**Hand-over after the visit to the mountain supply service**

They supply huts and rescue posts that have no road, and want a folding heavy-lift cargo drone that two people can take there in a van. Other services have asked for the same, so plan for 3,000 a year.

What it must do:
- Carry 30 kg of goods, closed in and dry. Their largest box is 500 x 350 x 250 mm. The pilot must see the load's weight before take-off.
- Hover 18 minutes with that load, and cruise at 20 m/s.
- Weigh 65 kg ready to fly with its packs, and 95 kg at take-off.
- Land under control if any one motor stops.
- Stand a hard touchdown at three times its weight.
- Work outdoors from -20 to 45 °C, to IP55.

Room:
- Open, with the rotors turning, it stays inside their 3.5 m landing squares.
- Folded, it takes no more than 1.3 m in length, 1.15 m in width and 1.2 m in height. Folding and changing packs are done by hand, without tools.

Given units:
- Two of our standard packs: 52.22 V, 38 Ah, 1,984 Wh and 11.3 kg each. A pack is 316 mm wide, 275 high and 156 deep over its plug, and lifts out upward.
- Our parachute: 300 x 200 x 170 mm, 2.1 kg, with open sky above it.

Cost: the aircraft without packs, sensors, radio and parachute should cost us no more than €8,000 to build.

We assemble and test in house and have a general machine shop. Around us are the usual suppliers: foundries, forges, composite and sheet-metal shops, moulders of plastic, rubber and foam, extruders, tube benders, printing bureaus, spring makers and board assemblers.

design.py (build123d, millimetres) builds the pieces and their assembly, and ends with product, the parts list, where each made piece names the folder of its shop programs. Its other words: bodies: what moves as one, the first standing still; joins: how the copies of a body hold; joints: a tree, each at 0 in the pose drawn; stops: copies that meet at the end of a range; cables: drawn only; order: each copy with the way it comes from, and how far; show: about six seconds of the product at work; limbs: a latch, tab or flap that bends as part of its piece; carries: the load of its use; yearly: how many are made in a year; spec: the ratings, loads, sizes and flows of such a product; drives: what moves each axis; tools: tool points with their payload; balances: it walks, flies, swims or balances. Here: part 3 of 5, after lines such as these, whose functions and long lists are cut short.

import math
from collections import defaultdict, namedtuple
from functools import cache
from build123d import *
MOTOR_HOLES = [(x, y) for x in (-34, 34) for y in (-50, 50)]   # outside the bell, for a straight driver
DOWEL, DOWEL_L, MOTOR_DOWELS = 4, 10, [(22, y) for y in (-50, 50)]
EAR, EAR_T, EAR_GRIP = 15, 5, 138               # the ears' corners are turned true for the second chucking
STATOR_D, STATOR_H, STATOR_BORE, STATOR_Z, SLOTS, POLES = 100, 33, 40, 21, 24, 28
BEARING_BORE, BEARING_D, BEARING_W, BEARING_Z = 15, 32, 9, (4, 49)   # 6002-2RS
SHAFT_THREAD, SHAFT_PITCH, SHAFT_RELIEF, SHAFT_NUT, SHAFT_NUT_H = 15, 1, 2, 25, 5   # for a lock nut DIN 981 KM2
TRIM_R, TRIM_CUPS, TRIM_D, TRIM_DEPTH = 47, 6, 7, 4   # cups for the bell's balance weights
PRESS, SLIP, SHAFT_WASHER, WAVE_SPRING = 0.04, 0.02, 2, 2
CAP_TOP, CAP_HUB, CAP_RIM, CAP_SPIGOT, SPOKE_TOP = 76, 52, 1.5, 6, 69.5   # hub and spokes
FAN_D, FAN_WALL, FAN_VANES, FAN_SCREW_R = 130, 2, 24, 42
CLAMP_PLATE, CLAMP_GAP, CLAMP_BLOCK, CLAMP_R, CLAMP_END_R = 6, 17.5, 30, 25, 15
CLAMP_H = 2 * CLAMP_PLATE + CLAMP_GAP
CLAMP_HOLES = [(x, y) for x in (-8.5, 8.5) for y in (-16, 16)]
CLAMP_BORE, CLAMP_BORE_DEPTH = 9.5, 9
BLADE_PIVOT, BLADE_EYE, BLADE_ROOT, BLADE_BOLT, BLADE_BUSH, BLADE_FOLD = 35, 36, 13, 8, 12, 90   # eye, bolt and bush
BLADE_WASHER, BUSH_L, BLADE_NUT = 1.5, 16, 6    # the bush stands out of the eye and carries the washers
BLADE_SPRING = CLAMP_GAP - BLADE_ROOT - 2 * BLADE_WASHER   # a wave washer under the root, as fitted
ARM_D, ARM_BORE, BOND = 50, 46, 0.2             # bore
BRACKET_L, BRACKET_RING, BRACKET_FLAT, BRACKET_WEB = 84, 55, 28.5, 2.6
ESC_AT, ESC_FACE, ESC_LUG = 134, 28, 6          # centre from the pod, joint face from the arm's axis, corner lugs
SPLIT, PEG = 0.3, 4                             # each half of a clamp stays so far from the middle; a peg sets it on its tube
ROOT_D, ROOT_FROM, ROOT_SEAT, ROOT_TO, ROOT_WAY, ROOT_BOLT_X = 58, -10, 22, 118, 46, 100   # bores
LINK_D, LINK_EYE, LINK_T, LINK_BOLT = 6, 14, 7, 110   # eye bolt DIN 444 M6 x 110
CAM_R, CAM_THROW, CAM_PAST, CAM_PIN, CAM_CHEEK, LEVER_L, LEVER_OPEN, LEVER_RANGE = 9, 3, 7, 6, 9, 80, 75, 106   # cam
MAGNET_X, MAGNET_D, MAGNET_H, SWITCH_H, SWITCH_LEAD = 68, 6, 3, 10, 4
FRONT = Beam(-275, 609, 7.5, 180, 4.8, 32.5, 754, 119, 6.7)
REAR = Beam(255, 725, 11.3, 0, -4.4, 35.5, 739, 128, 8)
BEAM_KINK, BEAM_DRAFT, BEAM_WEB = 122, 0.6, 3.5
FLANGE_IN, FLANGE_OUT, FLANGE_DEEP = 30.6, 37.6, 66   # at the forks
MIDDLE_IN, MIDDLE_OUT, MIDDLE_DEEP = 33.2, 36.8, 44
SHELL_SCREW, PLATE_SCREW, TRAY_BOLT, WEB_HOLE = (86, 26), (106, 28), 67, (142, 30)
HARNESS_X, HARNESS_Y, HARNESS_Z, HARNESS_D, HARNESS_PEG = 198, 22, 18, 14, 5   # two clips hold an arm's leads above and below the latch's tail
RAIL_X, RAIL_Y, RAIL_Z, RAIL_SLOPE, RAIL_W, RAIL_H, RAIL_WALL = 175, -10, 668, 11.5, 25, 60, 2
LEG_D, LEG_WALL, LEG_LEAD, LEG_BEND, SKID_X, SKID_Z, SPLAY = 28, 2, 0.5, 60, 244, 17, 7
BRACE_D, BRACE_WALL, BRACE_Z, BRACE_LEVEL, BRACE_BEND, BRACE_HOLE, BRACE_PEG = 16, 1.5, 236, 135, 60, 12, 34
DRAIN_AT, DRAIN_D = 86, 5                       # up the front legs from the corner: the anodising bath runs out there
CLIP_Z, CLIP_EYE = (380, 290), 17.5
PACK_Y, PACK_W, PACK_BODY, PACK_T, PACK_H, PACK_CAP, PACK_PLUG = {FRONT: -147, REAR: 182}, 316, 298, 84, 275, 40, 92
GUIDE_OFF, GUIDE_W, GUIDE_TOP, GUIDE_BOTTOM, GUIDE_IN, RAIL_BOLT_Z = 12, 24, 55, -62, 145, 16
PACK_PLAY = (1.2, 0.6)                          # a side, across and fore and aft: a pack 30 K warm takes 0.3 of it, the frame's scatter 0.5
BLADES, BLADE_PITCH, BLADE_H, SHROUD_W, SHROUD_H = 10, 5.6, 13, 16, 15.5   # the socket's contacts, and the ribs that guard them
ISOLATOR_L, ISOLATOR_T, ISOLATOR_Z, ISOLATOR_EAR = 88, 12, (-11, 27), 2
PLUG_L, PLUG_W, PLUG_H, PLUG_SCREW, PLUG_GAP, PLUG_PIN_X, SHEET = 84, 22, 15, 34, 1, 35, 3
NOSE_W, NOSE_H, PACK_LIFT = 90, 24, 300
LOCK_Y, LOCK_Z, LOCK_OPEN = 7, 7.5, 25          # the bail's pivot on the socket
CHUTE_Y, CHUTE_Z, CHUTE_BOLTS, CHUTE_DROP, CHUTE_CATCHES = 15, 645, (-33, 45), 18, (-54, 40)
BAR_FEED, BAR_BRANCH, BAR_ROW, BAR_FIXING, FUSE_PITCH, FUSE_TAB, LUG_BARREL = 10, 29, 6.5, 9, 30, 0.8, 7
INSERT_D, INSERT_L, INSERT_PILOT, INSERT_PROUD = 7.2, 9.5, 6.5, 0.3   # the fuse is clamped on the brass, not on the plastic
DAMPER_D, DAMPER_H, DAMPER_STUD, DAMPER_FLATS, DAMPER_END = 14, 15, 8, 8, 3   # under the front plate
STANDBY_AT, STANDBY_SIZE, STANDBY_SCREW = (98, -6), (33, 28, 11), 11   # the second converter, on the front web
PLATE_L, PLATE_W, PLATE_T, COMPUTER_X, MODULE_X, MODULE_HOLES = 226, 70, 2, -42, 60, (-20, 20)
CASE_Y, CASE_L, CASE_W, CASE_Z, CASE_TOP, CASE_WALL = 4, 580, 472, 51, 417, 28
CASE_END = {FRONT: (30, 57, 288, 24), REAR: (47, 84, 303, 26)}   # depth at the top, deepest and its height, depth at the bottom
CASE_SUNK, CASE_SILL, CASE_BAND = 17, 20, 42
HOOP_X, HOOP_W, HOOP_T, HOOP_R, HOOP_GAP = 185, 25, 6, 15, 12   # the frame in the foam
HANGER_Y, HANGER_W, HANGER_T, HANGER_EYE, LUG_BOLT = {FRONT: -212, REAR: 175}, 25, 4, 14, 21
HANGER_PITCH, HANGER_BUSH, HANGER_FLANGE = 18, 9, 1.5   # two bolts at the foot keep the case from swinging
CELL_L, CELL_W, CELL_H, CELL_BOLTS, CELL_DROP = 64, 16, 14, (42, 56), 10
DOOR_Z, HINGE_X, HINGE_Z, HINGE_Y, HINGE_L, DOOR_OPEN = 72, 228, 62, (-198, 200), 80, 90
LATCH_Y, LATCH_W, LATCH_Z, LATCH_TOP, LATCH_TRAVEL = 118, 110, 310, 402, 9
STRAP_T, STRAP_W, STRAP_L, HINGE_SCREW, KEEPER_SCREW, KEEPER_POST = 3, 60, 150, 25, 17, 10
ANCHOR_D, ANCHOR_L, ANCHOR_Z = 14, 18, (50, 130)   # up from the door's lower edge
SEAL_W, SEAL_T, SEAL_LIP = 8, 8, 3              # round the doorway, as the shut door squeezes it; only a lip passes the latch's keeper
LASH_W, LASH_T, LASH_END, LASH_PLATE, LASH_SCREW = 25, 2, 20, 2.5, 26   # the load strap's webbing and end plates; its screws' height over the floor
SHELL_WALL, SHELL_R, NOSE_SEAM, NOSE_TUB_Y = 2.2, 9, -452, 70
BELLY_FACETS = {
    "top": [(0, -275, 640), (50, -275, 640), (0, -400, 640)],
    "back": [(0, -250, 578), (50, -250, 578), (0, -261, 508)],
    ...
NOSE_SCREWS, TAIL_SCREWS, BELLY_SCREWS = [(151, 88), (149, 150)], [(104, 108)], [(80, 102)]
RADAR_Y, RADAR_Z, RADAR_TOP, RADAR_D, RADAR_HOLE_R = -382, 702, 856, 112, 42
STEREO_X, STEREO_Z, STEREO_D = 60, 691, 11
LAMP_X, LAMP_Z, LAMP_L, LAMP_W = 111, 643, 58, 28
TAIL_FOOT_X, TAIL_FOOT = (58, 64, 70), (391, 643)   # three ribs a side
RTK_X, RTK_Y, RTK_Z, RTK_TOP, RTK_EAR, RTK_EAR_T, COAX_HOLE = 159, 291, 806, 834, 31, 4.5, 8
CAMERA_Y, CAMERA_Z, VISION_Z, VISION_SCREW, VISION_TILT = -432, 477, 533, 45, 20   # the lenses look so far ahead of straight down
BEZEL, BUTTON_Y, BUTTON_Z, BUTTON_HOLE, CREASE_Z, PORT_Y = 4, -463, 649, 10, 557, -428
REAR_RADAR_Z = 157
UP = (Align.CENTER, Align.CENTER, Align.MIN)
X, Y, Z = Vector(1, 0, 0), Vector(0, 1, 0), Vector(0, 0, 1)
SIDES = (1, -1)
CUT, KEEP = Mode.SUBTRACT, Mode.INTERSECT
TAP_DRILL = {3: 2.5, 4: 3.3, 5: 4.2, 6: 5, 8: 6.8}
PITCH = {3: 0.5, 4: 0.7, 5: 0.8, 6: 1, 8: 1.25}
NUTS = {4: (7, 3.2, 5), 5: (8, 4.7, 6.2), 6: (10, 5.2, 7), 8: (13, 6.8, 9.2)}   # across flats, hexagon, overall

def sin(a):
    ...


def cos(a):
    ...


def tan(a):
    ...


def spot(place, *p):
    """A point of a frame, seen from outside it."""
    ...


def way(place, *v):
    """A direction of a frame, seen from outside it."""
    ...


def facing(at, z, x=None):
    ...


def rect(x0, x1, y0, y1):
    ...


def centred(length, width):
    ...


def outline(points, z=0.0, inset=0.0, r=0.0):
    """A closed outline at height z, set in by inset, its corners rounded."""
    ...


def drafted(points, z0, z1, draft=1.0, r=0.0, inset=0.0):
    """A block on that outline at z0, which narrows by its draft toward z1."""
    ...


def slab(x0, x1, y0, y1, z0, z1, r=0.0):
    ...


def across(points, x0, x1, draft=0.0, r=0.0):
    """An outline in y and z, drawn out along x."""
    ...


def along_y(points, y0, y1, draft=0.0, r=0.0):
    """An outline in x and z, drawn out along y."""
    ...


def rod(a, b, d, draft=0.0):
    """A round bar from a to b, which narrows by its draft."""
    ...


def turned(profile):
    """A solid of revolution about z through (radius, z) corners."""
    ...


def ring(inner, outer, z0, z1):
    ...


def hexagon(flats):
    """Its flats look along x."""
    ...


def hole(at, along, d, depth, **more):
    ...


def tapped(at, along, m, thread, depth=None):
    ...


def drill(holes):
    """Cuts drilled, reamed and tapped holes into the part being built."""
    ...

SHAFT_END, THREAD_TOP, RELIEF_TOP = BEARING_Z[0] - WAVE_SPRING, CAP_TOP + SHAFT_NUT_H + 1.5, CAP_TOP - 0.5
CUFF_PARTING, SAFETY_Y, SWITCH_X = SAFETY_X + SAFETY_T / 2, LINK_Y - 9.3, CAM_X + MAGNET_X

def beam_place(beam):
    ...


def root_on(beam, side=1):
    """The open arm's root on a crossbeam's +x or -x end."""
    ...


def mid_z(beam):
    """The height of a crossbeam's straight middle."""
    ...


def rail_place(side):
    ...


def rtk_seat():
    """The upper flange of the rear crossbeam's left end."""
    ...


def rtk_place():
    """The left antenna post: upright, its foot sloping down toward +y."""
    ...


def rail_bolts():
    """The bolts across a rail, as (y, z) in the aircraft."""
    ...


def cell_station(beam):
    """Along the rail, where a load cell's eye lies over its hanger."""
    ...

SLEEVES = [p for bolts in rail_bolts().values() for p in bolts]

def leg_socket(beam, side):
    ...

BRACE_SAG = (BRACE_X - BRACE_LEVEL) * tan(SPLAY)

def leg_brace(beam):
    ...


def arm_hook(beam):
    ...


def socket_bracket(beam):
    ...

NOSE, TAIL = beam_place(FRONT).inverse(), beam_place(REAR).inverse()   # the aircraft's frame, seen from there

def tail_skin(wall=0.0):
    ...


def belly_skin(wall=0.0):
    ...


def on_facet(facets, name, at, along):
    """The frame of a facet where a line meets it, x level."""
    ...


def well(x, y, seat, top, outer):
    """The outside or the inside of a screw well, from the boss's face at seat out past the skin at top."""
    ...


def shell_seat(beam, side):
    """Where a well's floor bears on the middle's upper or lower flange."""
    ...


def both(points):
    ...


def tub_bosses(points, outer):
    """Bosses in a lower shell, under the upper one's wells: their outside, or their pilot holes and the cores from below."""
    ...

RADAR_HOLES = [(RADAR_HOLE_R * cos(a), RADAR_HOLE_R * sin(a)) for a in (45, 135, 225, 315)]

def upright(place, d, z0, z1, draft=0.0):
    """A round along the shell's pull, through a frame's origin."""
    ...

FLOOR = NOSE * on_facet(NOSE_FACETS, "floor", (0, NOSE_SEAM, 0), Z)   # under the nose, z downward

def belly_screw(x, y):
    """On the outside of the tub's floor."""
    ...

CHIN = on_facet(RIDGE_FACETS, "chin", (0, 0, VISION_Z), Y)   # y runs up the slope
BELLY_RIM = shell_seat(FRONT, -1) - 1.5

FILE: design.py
@cache
def make_belly_pan():
    seats = [(x, y, shell_seat(FRONT, -1)) for x, y in both([SHELL_SCREW])] + [tuple(belly_screw(x, y)) for x, y in both(BELLY_SCREWS)]
    with BuildPart() as pan:
        add(belly_skin() - belly_skin(SHELL_WALL))
        add(slab(-200, 200, -100, 300, BELLY_RIM, 200), mode=CUT)
        add([w & belly_skin(1) for x, y, z in seats for w in well(x, y, z + (y > NOSE_TUB_Y), -170, True)])
        add(FLOOR * slab(-200, 200, -200, 200, -200, 0) & across([(NOSE_TUB_Y + 1, 0), (300, 0), (300, -200), (NOSE_TUB_Y + 13, -200)], -300, 300), mode=CUT)
        add([w for x, y, z in seats for w in well(x, y, z, -170, False)], mode=CUT)
        add([upright(GIMBAL_SEAT * Pos(x, 0, 0), d, -4, 8) for x, d in ((-22, 5), (0, 10), (22, 5))], mode=CUT)
    return pan.part


GIMBAL_SEAT = NOSE * on_facet(BELLY_FACETS, "ramp", (0, -376, 0), Z)


def tail_notch():
    """Room for the crossbeam."""
    z = mid_z(REAR)
    return across([(-80, z - FLANGE_OUT - 1), (MIDDLE_DEEP + 13, z - FLANGE_OUT - 1), (MIDDLE_DEEP + 16, 0), (MIDDLE_DEEP + 13, z + FLANGE_OUT + 1), (-80, z + FLANGE_OUT + 1)], -200, 200)


def tail_half(side):
    return across([(3, 0), (300, 0), (300, 200 * side), (15, 200 * side)], -300, 300)


@cache
def make_tail_top():
    wells = lambda outer: [w for x, y in both([SHELL_SCREW]) for w in well(x, y, shell_seat(REAR, 1), 125, outer)] + [w for x, y in both(TAIL_SCREWS) for w in well(x, y, 0, 125, outer)]
    with BuildPart() as top:
        add(tail_skin() - tail_skin(SHELL_WALL) - tail_notch())
        add([w & tail_skin(SHELL_WALL / 2) for w in wells(True)])
        add(tail_half(1), mode=KEEP)
        add(wells(False) + [TAIL * slab(-52, 52, 230, 309, 740, 810)], mode=CUT)
    return top.part


@cache
def make_tail_tub():
    wells = lambda outer: [w for x, y in both([SHELL_SCREW]) for w in well(x, y, shell_seat(REAR, -1), -125, outer)] + tub_bosses(TAIL_SCREWS, outer)
    with BuildPart() as tub:
        add(tail_skin() - tail_skin(SHELL_WALL) - tail_notch())
        add([w & tail_skin(SHELL_WALL / 2) for w in wells(True)])
        add(tail_half(-1), mode=KEEP)
        add([Pos(spot(TAIL, s * x, *TAIL_FOOT)) * drafted(centred(2, 20), 7, -3, 1) - tail_skin(SHELL_WALL / 2) for s in SIDES for x in TAIL_FOOT_X])
        add(wells(False), mode=CUT)
    return tub.part


RTK_FOOT = rtk_place().inverse() * facing(rtk_place().position, way(rtk_seat(), Z), way(rtk_place(), X))
RTK_H = round(RTK_Z - rtk_place().position.Z)


@cache
def make_antenna_post():
    with BuildPart() as post:
        add(rod(Z * -8, Z * RTK_H, 50, 1))
        add(drafted(centred(2 * RTK_EAR + 12, 14), -4, 7, 1, 5) & RTK_FOOT * slab(-50, 50, -50, 50, 0, RTK_EAR_T))
        add(RTK_FOOT * slab(-60, 60, -60, 60, -30, 0), mode=CUT)
        add([rod(Z * -8, Z * (RTK_H - 2.5), 45, 1), rod(Z * 0, Z * (RTK_H + 1), 8.4), *[upright(RTK_FOOT * Pos(s * RTK_EAR, 0, RTK_EAR_T / 2), 5.4, -5, 5) for s in SIDES]], mode=CUT)
    return post.part


# ---------------------------------------------------------------- Cargo case
CASE_IN = CASE_W / 2 - CASE_WALL
CASE_H = CASE_TOP - CASE_Z


@cache
def make_case_panel():
    """Roof and floor: z = 0 is the inner face; the two hoops lie in grooves of the outer one."""
    with BuildPart() as panel:
        add(drafted(centred(2 * CASE_IN, CASE_L), 0, CASE_WALL, 0.6))
        for s in SIDES:
            groove = drafted(rect(s * HOOP_X - HOOP_W / 2 - 1, s * HOOP_X + HOOP_W / 2 + 1, -400, 400), CASE_WALL + 1, 5, 1)
            add(groove - across(rect(-CASE_L / 2 + 0.05, CASE_L / 2 - 0.05, -20, CASE_WALL - HOOP_T), -300, 300, 0, HOOP_R + 1), mode=CUT)
            add([drafted(rect(s * HOOP_X - 8, s * HOOP_X + 8, y - CASE_Y - 30, y - CASE_Y + 30), CASE_WALL, CASE_WALL - HOOP_T - 11, 2, 4) for y in HANGER_Y.values()], mode=CUT)   # for the lugs' nuts
        add([rod((HOOP_X, LATCH_Y - CASE_Y + s * KEEPER_SCREW, CASE_WALL), (HOOP_X, LATCH_Y - CASE_Y + s * KEEPER_SCREW, 0), KEEPER_POST + 1.2, 1) for s in SIDES], mode=CUT)   # for the keeper's posts
    return panel.part


def side_panel():
    """x along the case, y up from the door's lower edge, z outward."""
    height = CASE_TOP - DOOR_Z
    return drafted(rect(-CASE_L / 2 + 1.5, CASE_L / 2 - 1.5, 0, height), 0, CASE_WALL - 0.5, 1, 3) & across([(-1, -1), (height + 1, -1), (height + 1, 20), (height - 7, CASE_WALL), (-1, CASE_WALL)], -400, 400)


@cache
def make_case_wall():
    # the right side is fixed and plain
    with BuildPart() as wall:
        add(side_panel())
    return wall.part


LATCH_PLAN = rect(LATCH_Y - CASE_Y - LATCH_W / 2, LATCH_Y - CASE_Y + LATCH_W / 2, LATCH_Z - DOOR_Z, LATCH_TOP - DOOR_Z)

@cache
def make_case_door():
    with BuildPart() as door:
        add(side_panel())
        add(drafted(LATCH_PLAN, CASE_WALL, -0.5, 1, 4), mode=CUT)
        with Locations(*[(y - CASE_Y, 0) for y in HINGE_Y]):   # for the hinges' straps and their anchors
            add(drafted(rect(-STRAP_W / 2 - 0.5, STRAP_W / 2 + 0.5, -5, STRAP_L + 0.5), 0, STRAP_T, 2), mode=CUT)
            add([rod((0, z, STRAP_T), (0, z, STRAP_T + ANCHOR_L), ANCHOR_D + 0.7, 1) for z in ANCHOR_Z], mode=CUT)
    return door.part


def case_end_block(depth):
    return drafted(rect(-CASE_W / 2, CASE_W / 2, 0, CASE_H), 0, depth, 3, 24)


@cache
def case_end(beam):
    """x across, y up from the case's underside, z outward: two cheeks, two grooves for the legs, two ribs, and a sunk middle between a sloping sill and a low band."""
    top, deepest, at, bottom = CASE_END[beam]
    swell = lambda less: across([(-1, -1), (-1, bottom - less), (at - CASE_Z, deepest - less), (CASE_H + 1, top - less), (CASE_H + 1, -1)], -300, 300)
    with BuildPart() as end:
        add(case_end_block(deepest + 1) & swell(0))
        add([drafted(rect(s * 200 - 40, s * 200 + 40, -30, CASE_H + 30), 100, 0, 11) & (slab(-300, 300, -40, 400, 0, 110) - swell(15)) & slab(-224, 224, -40, 400, 0, 110) for s in SIDES], mode=CUT)
        sunk = [(CASE_SILL, bottom + 3), (CASE_SILL + 22, CASE_SUNK), (CASE_H - CASE_BAND - 8, CASE_SUNK), (CASE_H - CASE_BAND, CASE_SUNK + 7), (CASE_H + 1, CASE_SUNK + 7), (CASE_H + 1, 100), (CASE_SILL, 100)]
        add(drafted(rect(-160, 160, 0, CASE_H + 60), deepest + 1, CASE_SUNK - 1, 9) & across(sunk, -200, 200), mode=CUT)
        hoop = across([(-9, -1), (CASE_H + 9, -1), (CASE_H - 15, HOOP_T + 0.5), (15, HOOP_T + 0.5)], -300, 300)
        add([drafted(rect(s * HOOP_X - HOOP_W / 2 - 1, s * HOOP_X + HOOP_W / 2 + 1, -20, CASE_H + 20), -1, HOOP_T + 1, 2) & hoop for s in SIDES], mode=CUT)
    return end.part


HOOP_JOINT = HANGER_Y[REAR] - CASE_Y            # the ends meet under the rear lug
CASE_HOOP_HOLES = [hole((0, y - CASE_Y + s * LUG_BOLT, CASE_H), -Z, 5.5, HOOP_T + 1) for y in HANGER_Y.values() for s in SIDES]
CASE_HOOP_HOLES += [hole((0, LATCH_Y - CASE_Y + s * KEEPER_SCREW, CASE_H), -Z, 5.5, HOOP_T + 1) for s in SIDES]
CASE_HOOP_HOLES += [tapped((0, y - CASE_Y + s * HINGE_SCREW, 0), Z, 5, HOOP_T + 2, HOOP_T + 3) for y in HINGE_Y for s in SIDES]
CASE_HOOP_HOLES += [tapped((0, s * CASE_L / 2, CASE_WALL + LASH_SCREW), Y * s, 5, HOOP_T + 2, HOOP_T + 3) for s in SIDES]   # for the load strap


@cache
def make_case_hoop():
    plan = rect(-CASE_L / 2 - HOOP_T, CASE_L / 2 + HOOP_T, 0, CASE_H)
    with BuildPart() as hoop:
        add(across(plan, -HOOP_W / 2, HOOP_W / 2, 0, HOOP_R + HOOP_T))
        add(Plane.YZ * drafted(plan, -HOOP_W, HOOP_W, 0, HOOP_R + HOOP_T, HOOP_T), mode=CUT)
        add(slab(-HOOP_W, HOOP_W, HOOP_JOINT - HOOP_GAP / 2, HOOP_JOINT + HOOP_GAP / 2, CASE_H - 10, CASE_H + 1), mode=CUT)
        drill(CASE_HOOP_HOLES)
    return hoop.part


LUG_BASE, LUG_CHEEK, LUG_DRAFT, LUG_EYES = 4, 6.5, 0.6, (HANGER_EYE, HANGER_EYE + HANGER_PITCH)
LUG_HOLES = [hole((-HANGER_T / 2, 0, z), -X, 6.1, LUG_CHEEK + 1) for z in LUG_EYES]


@cache
def cast_hanger_lug():
    """The hanger is clamped to the upright's +x face, which is square to the foot: the die draws aslant by its draft."""
    face, top = -HANGER_T / 2, LUG_EYES[1] + 9
    with BuildPart() as lug:
        add(along_y([(face, 1), (face, top), (face - LUG_CHEEK + top * tan(2 * LUG_DRAFT), top), (face - LUG_CHEEK, 1)], -20, 20))
        add(across([(-15.5, 0), (15.5, 0), (8, top), (-8, top)], -10, 10), mode=KEEP)
        add(drafted(centred(HOOP_W - 3, 2 * LUG_BOLT + 14), 0, LUG_BASE, 2, 4))
        add([rod((0, s * LUG_BOLT, 0), (0, s * LUG_BOLT, LUG_BASE), 5.8, 2) for s in SIDES], mode=CUT)
    return lug.part


@cache
def make_hanger_lug():
    with BuildPart() as lug:
        add(cast_hanger_lug())
        drill(LUG_HOLES)
    return lug.part


def cell_eye(beam, side=1):
    return spot(rail_place(side), side * CELL_W / 2, cell_station(beam), -RAIL_H / 2 - CELL_DROP)


def hanger_length(beam):
    return math.hypot(cell_eye(beam).Y - HANGER_Y[beam], cell_eye(beam).Z - CASE_TOP - HANGER_EYE)


def hanger_plan(beam):
    return outline(rect(-9, hanger_length(beam) + 8.5, -HANGER_W / 2, HANGER_W / 2), 0, 0, 8)


def hanger_holes(beam):
    return [(0, 0, 6.3), (HANGER_PITCH, 0, 6.3), (hanger_length(beam), 0, HANGER_BUSH + 0.2)]


@cache
def hanger(beam):
    with BuildPart() as strip:
        extrude(Face(hanger_plan(beam)), HANGER_T, dir=Z)
        add([rod((x, y, 0), (x, y, HANGER_T), d) for x, y, d in hanger_holes(beam)], mode=CUT)
    return strip.part


# ---------------------------------------------------------------- Pieces that differ front and rear
def make_front_left_leg_socket():
    return leg_socket(FRONT, -1)


def make_front_right_leg_socket():
    return leg_socket(FRONT, 1)


def make_front_leg_brace():
    return leg_brace(FRONT)


def make_front_arm_hook():
    return arm_hook(FRONT)


def make_front_socket_bracket():
    return socket_bracket(FRONT)


def make_front_hanger():
    return hanger(FRONT)


def make_front_case_end():
    return case_end(FRONT)


def make_rear_left_leg_socket():
    return leg_socket(REAR, 1)


def make_rear_right_leg_socket():
    return leg_socket(REAR, -1)


def make_rear_leg_brace():
    return leg_brace(REAR)


def make_rear_arm_hook():
    return arm_hook(REAR)


def make_rear_socket_bracket():
    return socket_bracket(REAR)


def make_rear_hanger():
    return hanger(REAR)


def make_rear_case_end():
    return case_end(REAR)


# ---------------------------------------------------------------- Bought parts
HEADS = {"ISO4762": {3: (5.5, 3, 2.5), 4: (7, 4, 3), 5: (8.5, 5, 4), 6: (10, 6, 5), 8: (13, 8, 6)},   # across, high, key
         "ISO7380": {3: (5.7, 1.65, 2), 4: (7.6, 2.2, 2.5), 5: (9.5, 2.75, 3), 6: (10.5, 3.3, 4)},
         "TAPPING": {2.9: (5.5, 2.4, 2), 3.9: (7.4, 3.2, 2.5)}}


@cache
def make_screw(standard, d, length):
    head, high, key = HEADS[standard][d]
    crown = {"ISO4762": (0.9, 0.9), "ISO7380": (0.3, 0.5), "TAPPING": (0.6, 0.65)}[standard]
    tip = (0.1 * d, 0.8 * d) if standard == "TAPPING" else (0.38 * d, 0.12 * d)
    with BuildPart() as screw:
        add(turned([(0, -length), (tip[0], -length), (d / 2, tip[1] - length), (d / 2, 0), (head / 2, 0), (head / 2, crown[0] * high), (crown[1] * head / 2, high), (0, high)]))
        with BuildSketch(Plane.XY.offset(high)):
            RegularPolygon(key / 2, 6, major_radius=False)
        extrude(amount=-0.55 * high, mode=CUT)
    return screw.part


@cache
def make_lock_nut(d):
    flats, body, high = NUTS[d]
    with BuildPart() as nut:
        with BuildSketch():
            RegularPolygon(flats / 2, 6, major_radius=False)
        extrude(amount=body)
        add(rod(Z * body, Z * high, 0.9 * flats, 15))
        Cylinder(d / 2, high, align=UP, mode=CUT)
    return nut.part


THIN_NUT = 3.2


@cache
def make_thin_nut(d):
    with BuildPart() as nut:
        with BuildSketch():
            RegularPolygon(NUTS[d][0] / 2, 6, major_radius=False)
            Circle(d / 2, mode=CUT)
        extrude(amount=THIN_NUT)
    return nut.part


@cache
def make_eye_bolt():
    with BuildPart() as bolt:
        add([rod(Z * -LINK_T / 2, Z * LINK_T / 2, LINK_EYE), rod(X * -1, X * -LINK_BOLT, LINK_D)])
        Cylinder((CAM_PIN + 0.04) / 2, LINK_EYE, mode=CUT)
    return bolt.part


@cache
def make_ring(inner, outer, length):
    """A washer, bush, spacer or bearing ring."""
    with BuildPart() as part:
        add(ring(inner, outer, 0, length))
    return part.part


@cache
def make_blade_bush():
    bore, r, end = (BLADE_BOLT + 0.05) / 2, BLADE_BUSH / 2, BUSH_L / 2
    half = [(r + 0.05, end - 3.5), (r - 0.05, end - 3), (r - 0.05, end), (bore + 0.3, end), (bore, end - 0.3)]
    with BuildPart() as bush:
        add(turned(half + [(x, -z) for x, z in half[::-1]]))
    return bush.part


@cache
def make_shoulder_bolt(d, shoulder, m, length):
    with BuildPart() as bolt:
        add(drafted(hexagon(NUTS[d][0]), 0, 0.66 * d, 0))
        add(turned([(0, -length), (0.38 * m, -length), (m / 2, 0.12 * m - length), (m / 2, -shoulder), (d / 2 - 0.3, -shoulder), (d / 2, 0.3 - shoulder), (d / 2, 0), (0, 0)]))
    return bolt.part


@cache
def make_shaft_nut():
    with BuildPart() as nut:
        add(turned([(SHAFT_THREAD / 2, 0), (SHAFT_NUT / 2 - 2, 0), (SHAFT_NUT / 2, 1.2), (SHAFT_NUT / 2, SHAFT_NUT_H), (SHAFT_THREAD / 2, SHAFT_NUT_H)]))
        with PolarLocations(SHAFT_NUT / 2, 4):
            Box(4, 4, SHAFT_NUT_H, align=UP, mode=CUT)
    return nut.part


@cache
def make_dowel(d, length, puller=0):
    with BuildPart() as dowel:
        add(turned([(0, 0), (0.4 * d, 0), (d / 2, 0.1 * d), (d / 2, length - 0.1 * d), (0.4 * d, length), (0, length)]))
        if puller:
            drill([hole(Z * length, -Z, TAP_DRILL[puller], 2 * puller)])
    return dowel.part


def pod_roll(beam, side):
    """From the root's frame to the arm's: upright, then canted away from the side the arm folds to."""
    root = beam_place(beam) * root_on(beam, side)
    up, out = way(root.inverse(), Z), Vector(0, -1, 0)
    up = Vector(0, up.Y, up.Z).normalized()
    out = (out - up * out.dot(up)).normalized()
    return facing((beam.arm, 0, 0), up * cos(beam.cant) + out * sin(beam.cant), X)


@cache
def arm_tube(beam, side):
    """Along x in the root's frame, chamfered, and drilled for the cross bolts, the saddles' pegs and the switch's lead."""
    with BuildPart() as tube:
        add(Plane.YZ * ring(ARM_BORE, ARM_D, ROOT_SEAT, beam.arm + BRACKET_L / 2))
        chamfer([e for e in tube.edges().filter_by(GeomType.CIRCLE) if e.radius > ARM_D / 2 - 0.1], 0.8)
        add(rod((SWITCH_X, -20, 0), (SWITCH_X, -30, 0), SWITCH_LEAD), mode=CUT)
        add([place * rod(Z * -30, Z * 30, 5.2) for place in (Pos(ROOT_BOLT_X, 0, 0), pod_roll(beam, side))], mode=CUT)
        add(pod_roll(beam, side) * rod((-ESC_AT, -30, 0), (-ESC_AT, 30, 0), PEG + 0.2), mode=CUT)
    return tube.part


def tapped_in(holes, m, depth):
    """Tapped holes of a bought unit, each a frame with z outward: their bores, and their list."""
    return ([p * rod(Z * 0.5, Z * -depth, m) for p in holes],
            [{"male": False, "d": m, "pitch": PITCH[m], "from": tuple(p.position), "to": tuple(spot(p, 0, 0, -depth))} for p in holes])


SHROUD_L = BLADES * BLADE_PITCH + 2


@cache
def make_pack():
    """z = 0 is the underside of its cap; the plug hangs under a nose at +y."""
    bottom, floor, groove = PACK_CAP - PACK_H, GUIDE_IN - PACK_PLAY[0], GUIDE_W / 2 + PACK_PLAY[1]
    with BuildPart() as pack:
        add([drafted(centred(PACK_BODY, PACK_T), bottom, 0, 0, 12), drafted(centred(PACK_BODY + 6, 98), bottom, bottom + 26, 0, 8), drafted(centred(PACK_W, 106), 0, PACK_CAP - 6, 0, 10),
             drafted(centred(PACK_W - 4, 102), PACK_CAP - 6, PACK_CAP, 30, 10), slab(-NOSE_W / 2, NOSE_W / 2, 40, PACK_PLUG + PLUG_W / 2, PACK_CAP - NOSE_H, PACK_CAP, 5)])
        add([slab(s * floor, s * 170, -GUIDE_OFF - groove, -GUIDE_OFF + groove, bottom - 1, 0) for s in SIDES], mode=CUT)
        add([across(rect(-GUIDE_OFF - GUIDE_W / 2 - 4, -GUIDE_OFF + GUIDE_W / 2 + 4, bottom - 1, bottom + 20), s * floor, s * 170)
             & drafted(rect(-200, 200, -GUIDE_OFF - GUIDE_W / 2 - 4, -GUIDE_OFF + GUIDE_W / 2 + 4), bottom, bottom + 20, 11) for s in SIDES], mode=CUT)   # the grooves' funnels
        add([slab(s * (PACK_W / 2 - 1.5), s * 170, *span) for s in SIDES for span in ((-34, 34, 11, 14), (-34, 34, 21, 24), (-38, -34, 0, PACK_CAP), (34, 38, 0, PACK_CAP))], mode=CUT)   # the cap's ribs
        add([slab(s * 147, s * 170, 14, 20, bottom + 26, 0) for s in SIDES] + [slab(x - 3, x + 3, s * 40, s * 50, bottom + 34, -12) for x in range(-120, 121, 30) for s in SIDES], mode=CUT)
        add([slab(s * (PACK_BODY / 2 + 1.5), s * 170, -38, 38, bottom + 20, bottom + 22) for s in SIDES] + [slab(-140, 140, s * 51.5, s * 60, 15, 17) for s in SIDES], mode=CUT)   # seams of foot and cap
        add([slab(-70, 70, -34, -14, PACK_CAP - 22, PACK_CAP + 1, 5), slab(-70, 70, 6, 26, PACK_CAP - 22, PACK_CAP + 1, 5), slab(-70, 70, -20, 10, PACK_CAP - 22, PACK_CAP - 9)], mode=CUT)   # handle
        mouth = Pos(0, PACK_PLUG, PACK_CAP - NOSE_H)
        add([mouth * drafted(centred(SHROUD_L + 0.6, SHROUD_W + 0.6), 0, SHROUD_H - 0.5, 0), mouth * drafted(centred(SHROUD_L + 3, SHROUD_W + 3), 0, 2.5, 30)], mode=CUT)
        add([mouth * Pos(s * PLUG_PIN_X, 0) * turned([(0, 0), (5, 0), (3.1, 3), (3.1, 20), (0, 20)]) for s in SIDES], mode=CUT)
    return pack.part


PLUG_TAPS = tapped_in([Pos(s * PLUG_SCREW, 0, 0) * Rot(180, 0, 0) for s in SIDES], 4, 10)


@cache
def make_pack_socket():
    """Two tapered pins find the pack and lead the floating blades into it. Insulating ribs stand between the blades and past them, against fingers and tools; rain runs out at the sides."""
    with BuildPart() as socket:
        add([drafted(centred(PLUG_L, PLUG_W), 0, PLUG_H, 0, 3), rod((-NOSE_W / 2 - 5, LOCK_Y, LOCK_Z), (NOSE_W / 2 + 5, LOCK_Y, LOCK_Z), 5)])
        with GridLocations(BLADE_PITCH, 1, BLADES, 1):
            add(slab(-0.8, 0.8, -6, 6, PLUG_H, PLUG_H + BLADE_H))
        with GridLocations(BLADE_PITCH, 1, BLADES + 1, 1):
            add(slab(-1, 1, -SHROUD_W / 2, SHROUD_W / 2, PLUG_H, PLUG_H + SHROUD_H))
        with Locations((-PLUG_PIN_X, 0, PLUG_H), (PLUG_PIN_X, 0, PLUG_H)):
            add(turned([(0, 0), (3, 0), (3, 15), (1, 19), (0, 19)]))
        add(PLUG_TAPS[0], mode=CUT)
    return socket.part


@cache
def make_pack_lock():
    """A sprung bail over the pack's nose, in line with its pivot, the x axis. The nose pushes it aside by its ramp; a thumb frees it."""
    top, side = PLUG_H + PLUG_GAP + NOSE_H + 0.3 - LOCK_Z, NOSE_W / 2 + PACK_PLAY[0] + 0.6
    with BuildPart() as bail:
        add(across([(-4, top), (6, top), (10, top + 12), (10, top + 17), (7, top + 17), (-4, top + 1)], -side - 3, side + 3))
        for s in SIDES:
            add([across(rect(-4, 4, 0, top + 1), s * side, s * (side + 3)), rod(X * s * (PLUG_L / 2 + 0.1), X * s * (side + 3), 11)])
        add(rod(X * -PLUG_L, X * PLUG_L, 5.1), mode=CUT)
    return bail.part


@cache
def make_bay_isolator():
    """Behind the socket's bracket, which cools it, on the tray's two bolts. The socket's straps enter at the top; both poles leave together at either end."""
    with BuildPart() as isolator:
        add(along_y(rect(-ISOLATOR_L / 2, ISOLATOR_L / 2, *ISOLATOR_Z), 0, -ISOLATOR_T, 0, 3))
        add(along_y(centred(2 * TRAY_BOLT + 14, 12), 0, -ISOLATOR_EAR, 0, 3))
        add([rod((s * TRAY_BOLT, 0, 0), (s * TRAY_BOLT, -ISOLATOR_EAR, 0), 4.5) for s in SIDES], mode=CUT)
    return isolator.part


CHUTE_TAPS = tapped_in([facing((s * (RAIL_X - RAIL_W / 2), y - CHUTE_Y, z - CHUTE_Z), X * s) for s in SIDES for y, z in rail_bolts()["parachute"]], 5, 14)


@cache
def make_parachute_box():
    with BuildPart() as box:
        add([drafted(centred(296, 192), 0, 96, 0, 14), drafted(centred(300, 200), 96, 100, 0, 16), drafted(rect(-140, 140, -72, 80), 0, -21, 3, 10)])
        add([slab(s * 130, s * (RAIL_X - RAIL_W / 2), y - CHUTE_Y - 13, y - CHUTE_Y + 13, -22, z - CHUTE_Z + 9) for s in SIDES for y, z in rail_bolts()["parachute"]])
        add([slab(s * 145, s * 160, y - 8, y + 8, 40, 95) for s in SIDES for y in CHUTE_CATCHES] + CHUTE_TAPS[0], mode=CUT)
        catch = [(144, 48), (147, 48), (150, 70), (150, 104), (148, 107), (143, 107), (143, 103), (146.2, 103), (146.2, 99), (144, 99)]   # it hooks over the lid's ledge
        add([along_y([(s * x, z) for x, z in catch], y - 5, y + 5) for s in SIDES for y in CHUTE_CATCHES])
    return box.part


@cache
def make_parachute_lid():
    with BuildPart() as lid:
        add(drafted(centred(292, 186), 100, 150, 4, 16))
        add(across([(-100, 90), (100, 90), (100, 142), (66, 146), (-88, 122), (-100, 112)], -200, 200), mode=KEEP)
        add([across([(-100, 106), (-84, 118), (100, 147), (100, 160), (-100, 160)], x - 26, x + 26) for x in (-62, 62)] + [slab(s * 140, s * 160, y - 8, y + 8, 103, 150) for s in SIDES for y in CHUTE_CATCHES], mode=CUT)
    return lid.part


RADAR_TAPS = tapped_in([Pos(x, y, 0) * Rot(180, 0, 0) for x, y in RADAR_HOLES], 4, 10)
RADAR_BAND = 34


@cache
def make_radar_base():
    with BuildPart() as base:
        Cylinder(RADAR_D / 2, RADAR_BAND, align=UP)
        add(RADAR_TAPS[0], mode=CUT)
    return base.part


@cache
def make_radome():
    with BuildPart() as dome:
        add(rod(Z * RADAR_BAND, Z * (RADAR_TOP - RADAR_Z), RADAR_D, 1))
        fillet(dome.edges().sort_by(Axis.Z)[-1], 3)
    return dome.part


BRACE_MID = BRACE_Z - BRACE_SAG
UNDER_BRACE_TAPS = tapped_in([Pos(s * BRACE_HOLE, 0, -BRACE_D / 2) for s in SIDES], 4, 11)


@cache
def make_rear_radar():
    """It hangs from the brace, whose axis is x."""
    z = REAR_RADAR_Z - BRACE_MID
    with BuildPart() as radar:
        add([rod((-70, 6, z), (80, 6, z), RADAR_D), rod((58, 6, z), (76, 6, z), RADAR_D + 3), slab(-30, 30, -12, 12, z, -3)])
        add([rod(X * -40, X * 40, BRACE_D), *UNDER_BRACE_TAPS[0]], mode=CUT)
        with Locations(Plane.YZ.offset(80).location * Pos(6, z)):   # two rings of sunk screw heads in its end plate
            for radius, count in ((46, 16), (33, 6)):
                with PolarLocations(radius, count):
                    add(ring(5.5, 8, -3.5, 1), mode=CUT)
                    add(drafted(hexagon(2.5), 0, -2, 0), mode=CUT)
    return radar.part


@cache
def make_compass():
    with BuildPart() as compass:
        add([slab(-20, 20, -12, 12, -17, -3, 3), slab(-29, 29, -16, 16, -29, -17, 4)])
        add([rod(X * -40, X * 40, BRACE_D), *UNDER_BRACE_TAPS[0]], mode=CUT)
    return compass.part


@cache
def make_leg_antenna():
    with BuildPart() as antenna:
        add([along_y([(0, -33), (41, -33), (53, 26), (48, 33), (0, 33)], -13, 13, 0, 4), rod(Z * -30, Z * 30, LEG_D + 7)])
        add([rod((-15, 0, z), (-23, 0, z), 8) for z in (-14, 14)])
        add(rod(Z * -40, Z * 40, LEG_D), mode=CUT)
    return antenna.part


@cache
def make_rtk_antenna():
    with BuildPart() as antenna:
        add(rod(Z * 0, Z * (RTK_TOP - RTK_Z), 39, 2))
        fillet(antenna.edges().sort_by(Axis.Z)[-1], 2)
        add(rod(Z * 0, Z * -14, 8))
    return antenna.part


@cache
def make_stereo_camera():
    with BuildPart() as camera:
        add(turned([(0, -12), (STEREO_D / 2 - 0.05, -12), (STEREO_D / 2 - 0.05, 0), (9, 0), (8, 4), (5, 4), (4.5, 2.8), (0, 3.6)]))
    return camera.part


@cache
def make_lamp():
    with BuildPart() as lamp:
        add([drafted(centred(LAMP_L, LAMP_W), 0, 2, 15, 13), drafted(centred(34, 12), 0, -7, 12, 5)])
    return lamp.part


@cache
def make_lamp_lens():
    with BuildPart() as lens:
        add(turned([(0, 0), (8.5, 0), (7, 1.2), (4, 2.2), (0, 2.6)]))
    return lens.part


VISION_TAPS = tapped_in([Pos(s * VISION_SCREW, 0, 0) * Rot(180, 0, 0) for s in SIDES], 3, 6.5)


@cache
def make_vision_module():
    """On the chin, ahead of the gimbal; its lenses stand askew, to look down."""
    look = way(CHIN.inverse(), 0, -sin(VISION_TILT), -cos(VISION_TILT))
    with BuildPart() as module:
        add(drafted(rect(-72, 72, -22, 7), 0, 8, 20, 12))
        with Locations(*[(s * 37, -8, 5) for s in SIDES]):
            add(rod(look * 0, look * 8, 15, 15))
        add([*VISION_TAPS[0], *[rod((s * 59, -8, 7), (s * 59, -8, 9), 8) for s in SIDES]], mode=CUT)
    return module.part


@cache
def make_cover_plug():
    with BuildPart() as plug:
        add(turned([(0, -SHELL_WALL - 2), (BUTTON_HOLE / 2 - 0.6, -SHELL_WALL - 2), (BUTTON_HOLE / 2 + 0.4, -SHELL_WALL - 0.3), (BUTTON_HOLE / 2 - 0.03, -SHELL_WALL - 0.1),
                    (BUTTON_HOLE / 2 - 0.03, 0), (7.5, 0), (7, 3), (0, 3.5)]))
    return plug.part


@cache
def make_leg_plug():
    r, under = DRAIN_D / 2 - 0.03, -LEG_WALL - 0.4
    with BuildPart() as plug:
        add(turned([(0, under - 2), (r - 0.6, under - 2), (r + 0.4, under - 0.2), (r, under), (r, 0), (4, 0), (3.5, 5), (0, 5.5)]))
    return plug.part


@cache
def make_cable_clip():
    """Round a leg, with an eye for the lead on its +x side."""
    with BuildPart() as clip:
        add([rod(Z * -4, Z * 4, LEG_D + 3), rod((CLIP_EYE, 0, -4), (CLIP_EYE, 0, 4), 7.5)])
        add([rod(Z * -4, Z * 4, LEG_D), rod((CLIP_EYE, 0, -4), (CLIP_EYE, 0, 4), 4.4)], mode=CUT)
    return clip.part


@cache
def make_harness_clip():
    """Pushed into the web from z; its eye lies along x."""
    web, r = BEAM_WEB + 1.5, HARNESS_PEG / 2
    eye = (-4, 0, HARNESS_Y - web), (4, 0, HARNESS_Y - web)
    with BuildPart() as clip:
        add([rod(*eye, HARNESS_D + 3), slab(-3, 3, -2, 2, 0, HARNESS_Y - web)])
        add(turned([(0, 1.5), (5, 1.5), (5, 0), (r - 0.05, 0), (r - 0.05, -web - 0.05), (r + 0.4, -web - 0.05), (r - 0.8, -web - 3), (0, -web - 3)]))
        add([rod(*eye, HARNESS_D), slab(-0.7, 0.7, -4, 4, -web - 4, -0.5)], mode=CUT)
    return clip.part


GIMBAL_FOOT = Pos(0, -CAMERA_Y, -CAMERA_Z) * NOSE.inverse() * GIMBAL_SEAT   # seen from the tilt axis
GIMBAL_TAPS = tapped_in([GIMBAL_FOOT * Pos(s * 22, 0, 0) * Rot(180, 0, 0) for s in SIDES], 4, 8)


@cache
def make_gimbal_yoke():
    with BuildPart() as yoke:
        add(GIMBAL_FOOT * drafted(centred(92, 34), 0, 16, 6, 6))
        root = spot(GIMBAL_FOOT, 0, 0, 9)
        for s in SIDES:
            add([rod(X * s * 20, X * s * 42, 38), across([(-7, 17), (7, -17), (root.Y + 6, root.Z - 7), (root.Y - 14, root.Z + 12)], s * 23, s * 41)])
        add([GIMBAL_FOOT * slab(-60, 60, -90, 90, -30, 0), *GIMBAL_TAPS[0], rod(X * -26, X * 26, 8.1)], mode=CUT)
    return yoke.part


@cache
def make_pilot_camera():
    with BuildPart() as camera:
        add([rod(X * -19.9, X * 19.9, 35), rod(X * -25, X * 25, 8), rod(Y * 0, Y * -21, 25)])
        add(rod(Y * -22, Y * -19.5, 19, 40), mode=CUT)
    return camera.part


MODULE_TAPS = tapped_in([Pos(0, y, 0) * Rot(180, 0, 0) for y in MODULE_HOLES], 4, 9)


@cache
def make_module():
    """A finned, sealed box."""
    with BuildPart() as module:
        add(drafted(centred(56, 64), 0, 18, 0, 4))
        with GridLocations(6, 1, 8, 1):
            add(slab(-1, 1, -28, 28, 18, 24))
        add(MODULE_TAPS[0], mode=CUT)
    return module.part


STANDBY_TAPS = tapped_in([Pos(s * STANDBY_SCREW, 0, 0) * Rot(180, 0, 0) for s in SIDES], 4, 7)


@cache
def make_standby_converter():
    with BuildPart() as converter:
        add(drafted(centred(*STANDBY_SIZE[:2]), 0, STANDBY_SIZE[2], 0, 2))
        add(STANDBY_TAPS[0], mode=CUT)
    return converter.part


CELL_TAPS = (tapped_in([Pos(0, d, 0) for d in CELL_BOLTS], 5, 11), tapped_in([facing((-CELL_W / 2, 0, -CELL_DROP), -X)], 6, CELL_W))


@cache
def make_load_cell():
    """Under the rail, with its fixed end toward +y."""
    with BuildPart() as cell:
        add([slab(-CELL_W / 2, CELL_W / 2, -9, CELL_L, -CELL_H - 3, -3), slab(-CELL_W / 2, CELL_W / 2, 35, CELL_L, -3, 0)])
        add([rod((-9, y, -CELL_DROP), (9, y, -CELL_DROP), 9) for y in (16, 23)] + CELL_TAPS[0][0] + [rod((-9, 0, -CELL_DROP), (9, 0, -CELL_DROP), 6)], mode=CUT)
    return cell.part


LEAF_T = 4
LEAF_SCREWS = [facing((HOOP_X - HINGE_X, s * HINGE_SCREW, CASE_Z - HINGE_Z - LEAF_T), -Z) for s in SIDES]
STRAP_SCREWS = [facing((CASE_IN + 0.5 - HINGE_X, 0, DOOR_Z - HINGE_Z + z), -X) for z in ANCHOR_Z]
ANCHOR_TAP = tapped_in([Pos()], 4, 10)


@cache
def make_foam_anchor():
    with BuildPart() as anchor:
        add(rod(Z * 0, Z * -ANCHOR_L, ANCHOR_D + 0.6, 1))
        add(ANCHOR_TAP[0], mode=CUT)
    return anchor.part


@cache
def make_hinge_leaf():
    """Round the floor's edge and under it to the hoop; y is the hinge's axis. Its lip stops the open door."""
    x, under, end = CASE_IN - HINGE_X, CASE_Z - HINGE_Z, HOOP_X - HINGE_X - 10
    with BuildPart() as leaf:
        add(along_y([(x, under), (end, under), (end, under - LEAF_T), (x + 8, under - LEAF_T), (0, -5), (0, 3), (x + 3, 7), (x, 7)], -HINGE_L / 2, HINGE_L / 2))
        add(rod(Y * -HINGE_L / 2, Y * HINGE_L / 2, 10))
        add(slab(-7, 9, -20.1, 20.1, -6, 9), mode=CUT)
        add([rod(Y * -25, Y * 25, 4), slab(-12, 5, -HINGE_L / 2, HINGE_L / 2, -10, -6)])
        add([p * rod(Z * 0, Z * -LEAF_T, 5.5) for p in LEAF_SCREWS], mode=CUT)
    return leaf.part


@cache
def make_hinge_flap():
    """Under the door's edge, with a strap up its inner face."""
    top, x = DOOR_Z - HINGE_Z, CASE_IN + 0.5 - HINGE_X
    with BuildPart() as flap:
        add([rod(Y * -20, Y * 20, 9.6), slab(-3, 6, -20, 20, 0, top - 2), slab(x, 6, -HINGE_L / 2, HINGE_L / 2, top - 2.5, top), slab(x, x + STRAP_T, -STRAP_W / 2, STRAP_W / 2, top, top + STRAP_L)])
        add([rod(Y * -21, Y * 21, 4.1), *[p * rod(Z * 0, Z * -STRAP_T, 4.5) for p in STRAP_SCREWS]], mode=CUT)
    return flap.part


LATCH_H = LATCH_TOP - LATCH_Z


@cache
def make_latch_housing():
    """In the door's window: x along the case, y up from the window's sill, z outward."""
    plan = rect(-LATCH_W / 2, LATCH_W / 2, 0, LATCH_H)
    with BuildPart() as housing:
        add(drafted(plan, CASE_WALL - 1, 0.5, 1, 4, 0.06))
        add([slab(-48.1, 48.1, 22, LATCH_H - 4, 4, 40), across([(4, 40), (4, 26), (22, 10), (22, 40)], -48.1, 48.1), slab(-10.1, 10.1, 54 - LATCH_TRAVEL, 60.1, -1, 5)], mode=CUT)
    return housing.part


@cache
def make_latch_slider():
    with BuildPart() as slider:
        add([slab(-48, 48, 22 + LATCH_TRAVEL, LATCH_H - 4, 4, CASE_WALL - 2), slab(-10, 10, 54, 60, -12, 4), across([(54, -7.6), (75.5, -7.6), (75.5, -9), (65, -28), (54, -28)], -10, 10)])
        add(slab(-38, 38, 48, 72, 9, 40, 4), mode=CUT)
    return slider.part


KEEPER_TAPS = tapped_in([facing((s * KEEPER_SCREW, CASE_TOP - HOOP_T - LATCH_Z, HOOP_X - CASE_IN - 0.5), Y) for s in SIDES], 5, 18)


@cache
def make_latch_keeper():
    """Under the roof; two posts reach through the foam to the hoop."""
    roof = CASE_TOP - CASE_WALL - LATCH_Z
    with BuildPart() as keeper:
        add([slab(-25, 25, roof - 3, roof, -30, -SEAL_LIP), across([(roof, -7.5), (roof - 9.5, -7.5), (roof - 9.5, -5), (roof - 7, -SEAL_LIP), (roof, -SEAL_LIP)], -25, 25)])
        add([rod(h["from"], Vector(h["from"]) - Y * (CASE_WALL - HOOP_T + 1), KEEPER_POST) for h in KEEPER_TAPS[1]])
        add(KEEPER_TAPS[0], mode=CUT)
    return keeper.part


@cache
def make_door_seal():
    """In the door's frame: it is glued to the floor, the roof and both ends, and the door shuts against it."""
    low, high, x = CASE_Z + CASE_WALL - DOOR_Z, CASE_TOP - CASE_WALL - DOOR_Z, LATCH_Y - CASE_Y
    with BuildPart() as seal:
        add(slab(-CASE_L / 2, CASE_L / 2, low, high, -SEAL_T, 0))
        add(slab(SEAL_W - CASE_L / 2, CASE_L / 2 - SEAL_W, low + SEAL_W, high - SEAL_W, -SEAL_T - 1, 1), mode=CUT)
        add(slab(x - 25.5, x + 25.5, high - SEAL_W - 1, high + 1, -SEAL_T - 1, -SEAL_LIP), mode=CUT)   # for the latch's keeper
    return seal.part


@cache
def make_load_strap():
    """In the case's frame: a cross of webbing, flat on the empty floor, with an end plate on each upright of the hoops."""
    x, y, half = HOOP_X, CASE_L / 2, LASH_END / 2
    angle = math.degrees(math.atan2(y, x))
    with BuildPart() as strap:
        add([Rot(0, 0, s * angle) * slab(-400, 400, -LASH_W / 2, LASH_W / 2, CASE_WALL, CASE_WALL + LASH_T) for s in SIDES])
        add(slab(-x - half, x + half, -y, y, 0, 100), mode=KEEP)
        for s in SIDES:
            add([slab(s * x - half, s * x + half, y0, y0 + LASH_PLATE, CASE_WALL, CASE_WALL + LASH_SCREW + 8) for y0 in (-y, y - LASH_PLATE)])
            add(rod((s * x, -y - 1, CASE_WALL + LASH_SCREW), (s * x, y + 1, CASE_WALL + LASH_SCREW), 5.5), mode=CUT)
    return strap.part


@cache
def make_position_lamp():
    with BuildPart() as lamp:
        add(drafted(centred(104, 22), 0, 4, 10, 5))
    return lamp.part


@cache
def make_latch_switch():
    with BuildPart() as switch:
        add(slab(-9, 9, -5, 5, 0, SWITCH_H, 1.5))
    return switch.part


@cache
def make_flanged_bush(bore, outer, length, flange, flange_t):
    """z = 0 is under the flange; the sleeve points to -z."""
    with BuildPart() as bush:
        add(turned([(bore / 2, -length), (outer / 2 - 0.3, -length), (outer / 2, 0.6 - length), (outer / 2, 0), (flange / 2, 0), (flange / 2, flange_t - 0.5), (flange / 2 - 1, flange_t),
                    (bore / 2 + 0.3, flange_t), (bore / 2, flange_t - 0.3)]))
    return bush.part


@cache
def make_magnet():
    with BuildPart() as magnet:
        Cylinder(MAGNET_D / 2, MAGNET_H, align=UP)
        chamfer(magnet.edges().filter_by(GeomType.CIRCLE), 0.15)
    return magnet.part


@cache
def make_grommet(d, wall, grip, barb):
    r = d / 2
    with BuildPart() as grommet:
        add(turned([(r - wall, 1.5), (r + 2, 1.5), (r + 2, 0), (r - 0.03, 0), (r - 0.35 * barb - 0.03, -grip), (r + 0.5 * barb - 0.03, -grip - 0.1), (r - 0.6, -grip - 2.5), (r - wall, -grip - 2.5)]))
    return grommet.part


LUG_PALM, FEED_PALM = 1.5, 2
LUG_MOUTH, FEED_MOUTH = facing((20, 0, 3.6), X), facing((8 + 16 * cos(30), 0, 5.5 + 16 * sin(30)), (cos(30), 0, sin(30)))


@cache
def make_cable_lug():
    with BuildPart() as lug:
        add([slab(-5.5, 10, -5.5, 5.5, 0, LUG_PALM, 3), LUG_MOUTH * rod(Z * -12, Z * 0, LUG_BARREL)])
        add(rod(Z * -1, Z * 2, 5.3), mode=CUT)
    return lug.part


@cache
def make_feed_lug():
    """Cranked, so that its lead passes over the branches."""
    with BuildPart() as lug:
        add([slab(-6, 12, -6, 6, 0, FEED_PALM, 3), FEED_MOUTH * rod(Z * -16, Z * 0, 9.6)])
        add(rod(Z * -1, Z * 3, 5.3), mode=CUT)
    return lug.part


@cache
def make_insert():
    with BuildPart() as insert:
        add(ring(5, INSERT_D, -INSERT_L, 0))
    return insert.part


@cache
def make_branch_fuse():
    with BuildPart() as fuse:
        add([slab(-5.5, FUSE_PITCH + 5.5, -6, 6, 0, FUSE_TAB, 2), slab(7, FUSE_PITCH - 7, -6, 6, -3, 5, 1)])
        add([rod((x, 0, -1), (x, 0, 2), 5.3) for x in (0, FUSE_PITCH)], mode=CUT)
    return fuse.part


@cache
def make_fuse_holder():
    with BuildPart() as holder:
        add(slab(-15, 15, -5, 5, 0, 11, 2))
    return holder.part

@cache
def make_damper():
    """A hollow silicone ball, as soft along its axis as across it, between two steel hexagons: a spanner on either keeps the torque off the ball."""
    with BuildPart() as damper:
        add(Pos(0, 0, DAMPER_H / 2) * Solid.make_sphere(DAMPER_D / 2) & rod(Z * DAMPER_END, Z * (DAMPER_H - DAMPER_END), DAMPER_D + 1))
        for z, out in ((0, -1), (DAMPER_H, 1)):
            add([drafted(hexagon(DAMPER_FLATS), z, z - out * DAMPER_END, 0), rod(Z * z, Z * (z + out * DAMPER_STUD), 4)])
    return damper.part


# ---------------------------------------------------------------- Where the copies go
places, bodies = defaultdict(list), defaultdict(list, frame=[])
joins, joints, limbs, stops, drives, cables, order = [], [], [], [], [], [], []
TURNED = Rot(180, 0, 0)
RED, BLACK = "red rubber", "black rubber"
ARMS = {"front left": (FRONT, 1, 69, False), "front right": (FRONT, -1, 123, True), "rear left": (REAR, 1, 129, True), "rear right": (REAR, -1, 51, False)}
STOW = {FRONT: (24, 20), REAR: (6, 4)}          # folded upper and lower blades lie along their arm, so far to the outside
TUCK = 12                                       # the upper front blades turn further in once the rear pods have passed: 1010 wide over the tips
unlatched, stowed, tucked, fingers, spins = {}, {}, {}, {}, {}


def put(piece, place, body="frame"):
    places[piece].append(place)
    bodies[body].append(f"{piece}-{len(places[piece])}")
    return bodies[body][-1]


def fit(steps, names, out=None, travel=40, **more):
    """A step of the order: these copies come in from that side."""
    names = [names] if isinstance(names, str) else list(names)
    steps.append({"put": names, **({"from": tuple(out), "travel": travel} if out else {}), **more})
    return names[0]


def bring(steps, name, group, out, travel):
    """Builds a group aside, then fits it."""
    order.append({"group": name, "steps": group})
    fit(steps, "@" + name, out, travel)


def slide_in(steps, piece, place, body="frame", out=Z, travel=40):
    return fit(steps, put(piece, place, body), way(place, out), travel)


def screws(steps, piece, spots, body="frame", past=None, sunk=0):
    """Screws or nuts, each from its own z, after a move past what stands in line with it; parallel ones go in together."""
    alike = defaultdict(list)
    for place in spots:
        alike[tuple(round(v, 5) for v in way(place, Z))].append(put(piece, place, body))
    length = sunk + (float(piece.rpartition("x")[2].split(",")[0]) if "x" in piece else 11)
    for out, names in alike.items():
        fit(steps, names, path=[tuple(Vector(out) * (length + 1)), tuple(past)]) if past else fit(steps, names, Vector(out), length + 1)


def bolts(steps, piece, nut, spots, grip, body="frame", past=(None, None), sunk=0):
    screws(steps, piece, spots, body, past[0], sunk)
    screws(steps, nut, [p * Pos(0, 0, -grip) * TURNED for p in spots], body, past[1])


def joint(name, on, moves, place, axis=Z, span=None, kind="hinge", **more):
    joints.append({"name": name, "type": kind, "on": on, "moves": moves, "at": tuple(place.position), "axis": tuple(way(place, axis)), **({"range": span} if span else {}), **more})


def at(place, point, heading, body="frame"):
    """A point on a cable's way."""
    return [body, tuple(spot(place, *point)), tuple(way(place, *heading).normalized())]


def lead(d, colour, *through):
    cables.append({"d": d, "finish": colour, "through": list(through)})


def back(points):
    return [[body, p, tuple(-v for v in heading)] for body, p, heading in points[::-1]]


def rotor(steps, outer_steps, name, base, arm, compass, anticlockwise, stow):
    """A motor on its mounting face, with cooling cover, clamp and two folding blades."""
    body, inverted = name + " rotor", way(base, Z).Z < 0
    heading = way(base.inverse(), cos(compass), sin(compass), 0)
    angle = math.degrees(math.atan2(heading.Y, heading.X))
    bell, motor, turning, propeller = base * Rot(0, 0, angle), [], [], []
    housing = fit(motor, put("Motor base", base, arm))
    inner_rings = [put("Bearing inner ring", base * Pos(0, 0, z), body) for z in BEARING_Z]
    for inner, z, out in zip(inner_rings, BEARING_Z, (-Z, Z)):
        joins.append([fit(motor, [put("Bearing outer ring", base * Pos(0, 0, z), arm), inner], way(base, out), 16), housing, "glue"])
    stator = fit(motor, [put("Stator", base, arm), put("Winding", base * Pos(0, 0, STATOR_Z + STATOR_H), arm), put("Winding", base * Pos(0, 0, STATOR_Z) * TURNED, arm)], way(base, Z), 50)
    cap = fit(turning, put("Motor cap", bell, body))
    shaft = slide_in(turning, "Motor shaft", bell, body, -Z, 35)
    slide_in(turning, "Shaft nut, thread lock", bell * Pos(0, 0, CAP_TOP), body, Z, 14)
    iron = slide_in(turning, "Rotor ring", bell, body, -Z, 70)
    magnets = slide_in(turning, "Magnet ring", bell, body, -Z, 60)
    # The bell is spun on the balancing machine and trimmed to 10 g mm, by weights bonded into one or two of its cups
    joins.append([slide_in(turning, "Balance weight", bell * Rot(0, 0, 360 / TRIM_CUPS) * Pos(TRIM_R, 0, SPOKE_TOP - TRIM_DEPTH), body, Z, 8), cap, "glue"])
    bring(motor, body + " bell", turning, way(base, Z), 60)
    # The inner rings slide on the shaft until the wave spring has taken up all play and preloads both bearings with 300 N, more than the rotor's peak thrust;
    # retaining compound then cures under that load, so that they can't creep. A motor 60 K warmer has 600 N, a fifth of the static rating.
    joins.extend([inner, shaft, "glue"] for inner in inner_rings)
    slide_in(motor, "Wave spring", bell * Pos(0, 0, SHAFT_END), body, -Z, 10)
    washer = bell * Pos(0, 0, SHAFT_END) * TURNED
    slide_in(motor, "Shaft washer", washer, body, Z, 10)
    screws(motor, "Button screw M6x12, thread lock", [washer * Pos(0, 0, SHAFT_WASHER)], body)
    joins.extend([slide_in(steps, "Motor dowel", base * Pos(x, y, EAR_T - 0.5 - DOWEL_L), arm, travel=8), f"Pod bracket-{len(places['Pod bracket'])}", "press"] for x, y in MOTOR_DOWELS)
    bring(steps, name + " motor", motor, way(base, Z), 30)
    screws(steps, "Screw M5x16, thread lock", [base * Pos(x, y, EAR_T) for x, y in MOTOR_HOLES], arm)
    joins.extend([[stator, housing, "glue"], [shaft, cap, "press"], [iron, cap, "glue"], [magnets, iron, "glue"]])
    slide_in(outer_steps, "Cooling cover", bell, body)
    screws(outer_steps, "Button screw M3x6, nylon patch", [bell * Pos(0, s * FAN_SCREW_R, SPOKE_TOP + FAN_WALL) for s in SIDES], body)
    hub = bell * Pos(0, 0, CAP_TOP)
    clamp = fit(propeller, put("Blade clamp", hub, body))
    joint(body, arm, body, base, -Z if inverted else Z)
    # Rated in the rotor's wash, at 21 kPa of shear in the air gap and 55 A; hover takes 9.8 N m at 1350 rpm with 95 kg, and 10.5 with 102. The speed is without load
    drives.append({"joint": body, "by": [stator, magnets], "rated": 11, "peak": 15, "speed": 15000, "brake": False})
    spins[body] = 1 if anticlockwise else -1
    outward = math.copysign(1, way(base, Y).dot(way(FOLD_SIDE[arm], Y)))
    stowed[arm][body] = round(((90 + stow * outward - angle + 180) % 360 - 180) * (-1 if inverted else 1))
    if name.startswith("front") and not inverted:
        tucked[body] = stowed[arm][body] - TUCK * outward
    # Both blades come from one class of the moment balance, within 30 g mm: with the bell's 10, the rotor meets G6.3 at 1800 rpm (47 g mm)
    for k, s in enumerate(SIDES):
        pivot, blade_body, group = hub * Rot(0, 0, 180 * k) * Pos(BLADE_PIVOT, 0, 0), f"{name} blade {k + 1}", []
        slot = pivot * Pos(0, 0, CLAMP_H / 2) * Rot(180 * inverted, 0, 0)
        eye, under = slot * Pos(0, 0, BLADE_SPRING / 2), slot * TURNED * Pos(0, 0, CLAMP_GAP / 2 - BLADE_WASHER)   # lift presses the root on the solid side
        kind = "CCW blade" if anticlockwise else "CW blade"
        core, blade = fit(group, put(kind + " core", eye, blade_body)), slide_in(group, kind, eye, blade_body, X)
        joins.extend([[blade, core, "overmould"], [slide_in(group, "Blade bush", slot, blade_body, Z, 17), core, "press"]])
        slide_in(group, "Blade spring washer", under * Pos(0, 0, -BLADE_SPRING), blade_body, Z, 5)
        washers = [slide_in(group, "Blade washer", place, blade_body, Z, 5) for place in (eye * Pos(0, 0, BLADE_ROOT / 2), under)]
        bring(propeller, blade_body + " with bush", group, way(pivot, X), 40)
        bolts(propeller, "Shoulder bolt 8x40", "Lock nut M6", [pivot * TURNED], CLAMP_H, body)
        joint(blade_body, body, blade_body, pivot, Z, [-BLADE_FOLD, BLADE_FOLD], holds_by=[washers[0], clamp])   # the wave washer sets the friction
        stowed[arm][blade_body] = s * 90
    bring(outer_steps, name + " propeller", propeller, way(base, Z), 30)
    screws(outer_steps, "Screw M5x30, thread lock", [hub * Pos(x, y, CLAMP_H - CLAMP_BORE_DEPTH) for x, y in CLAMP_HOLES], body)
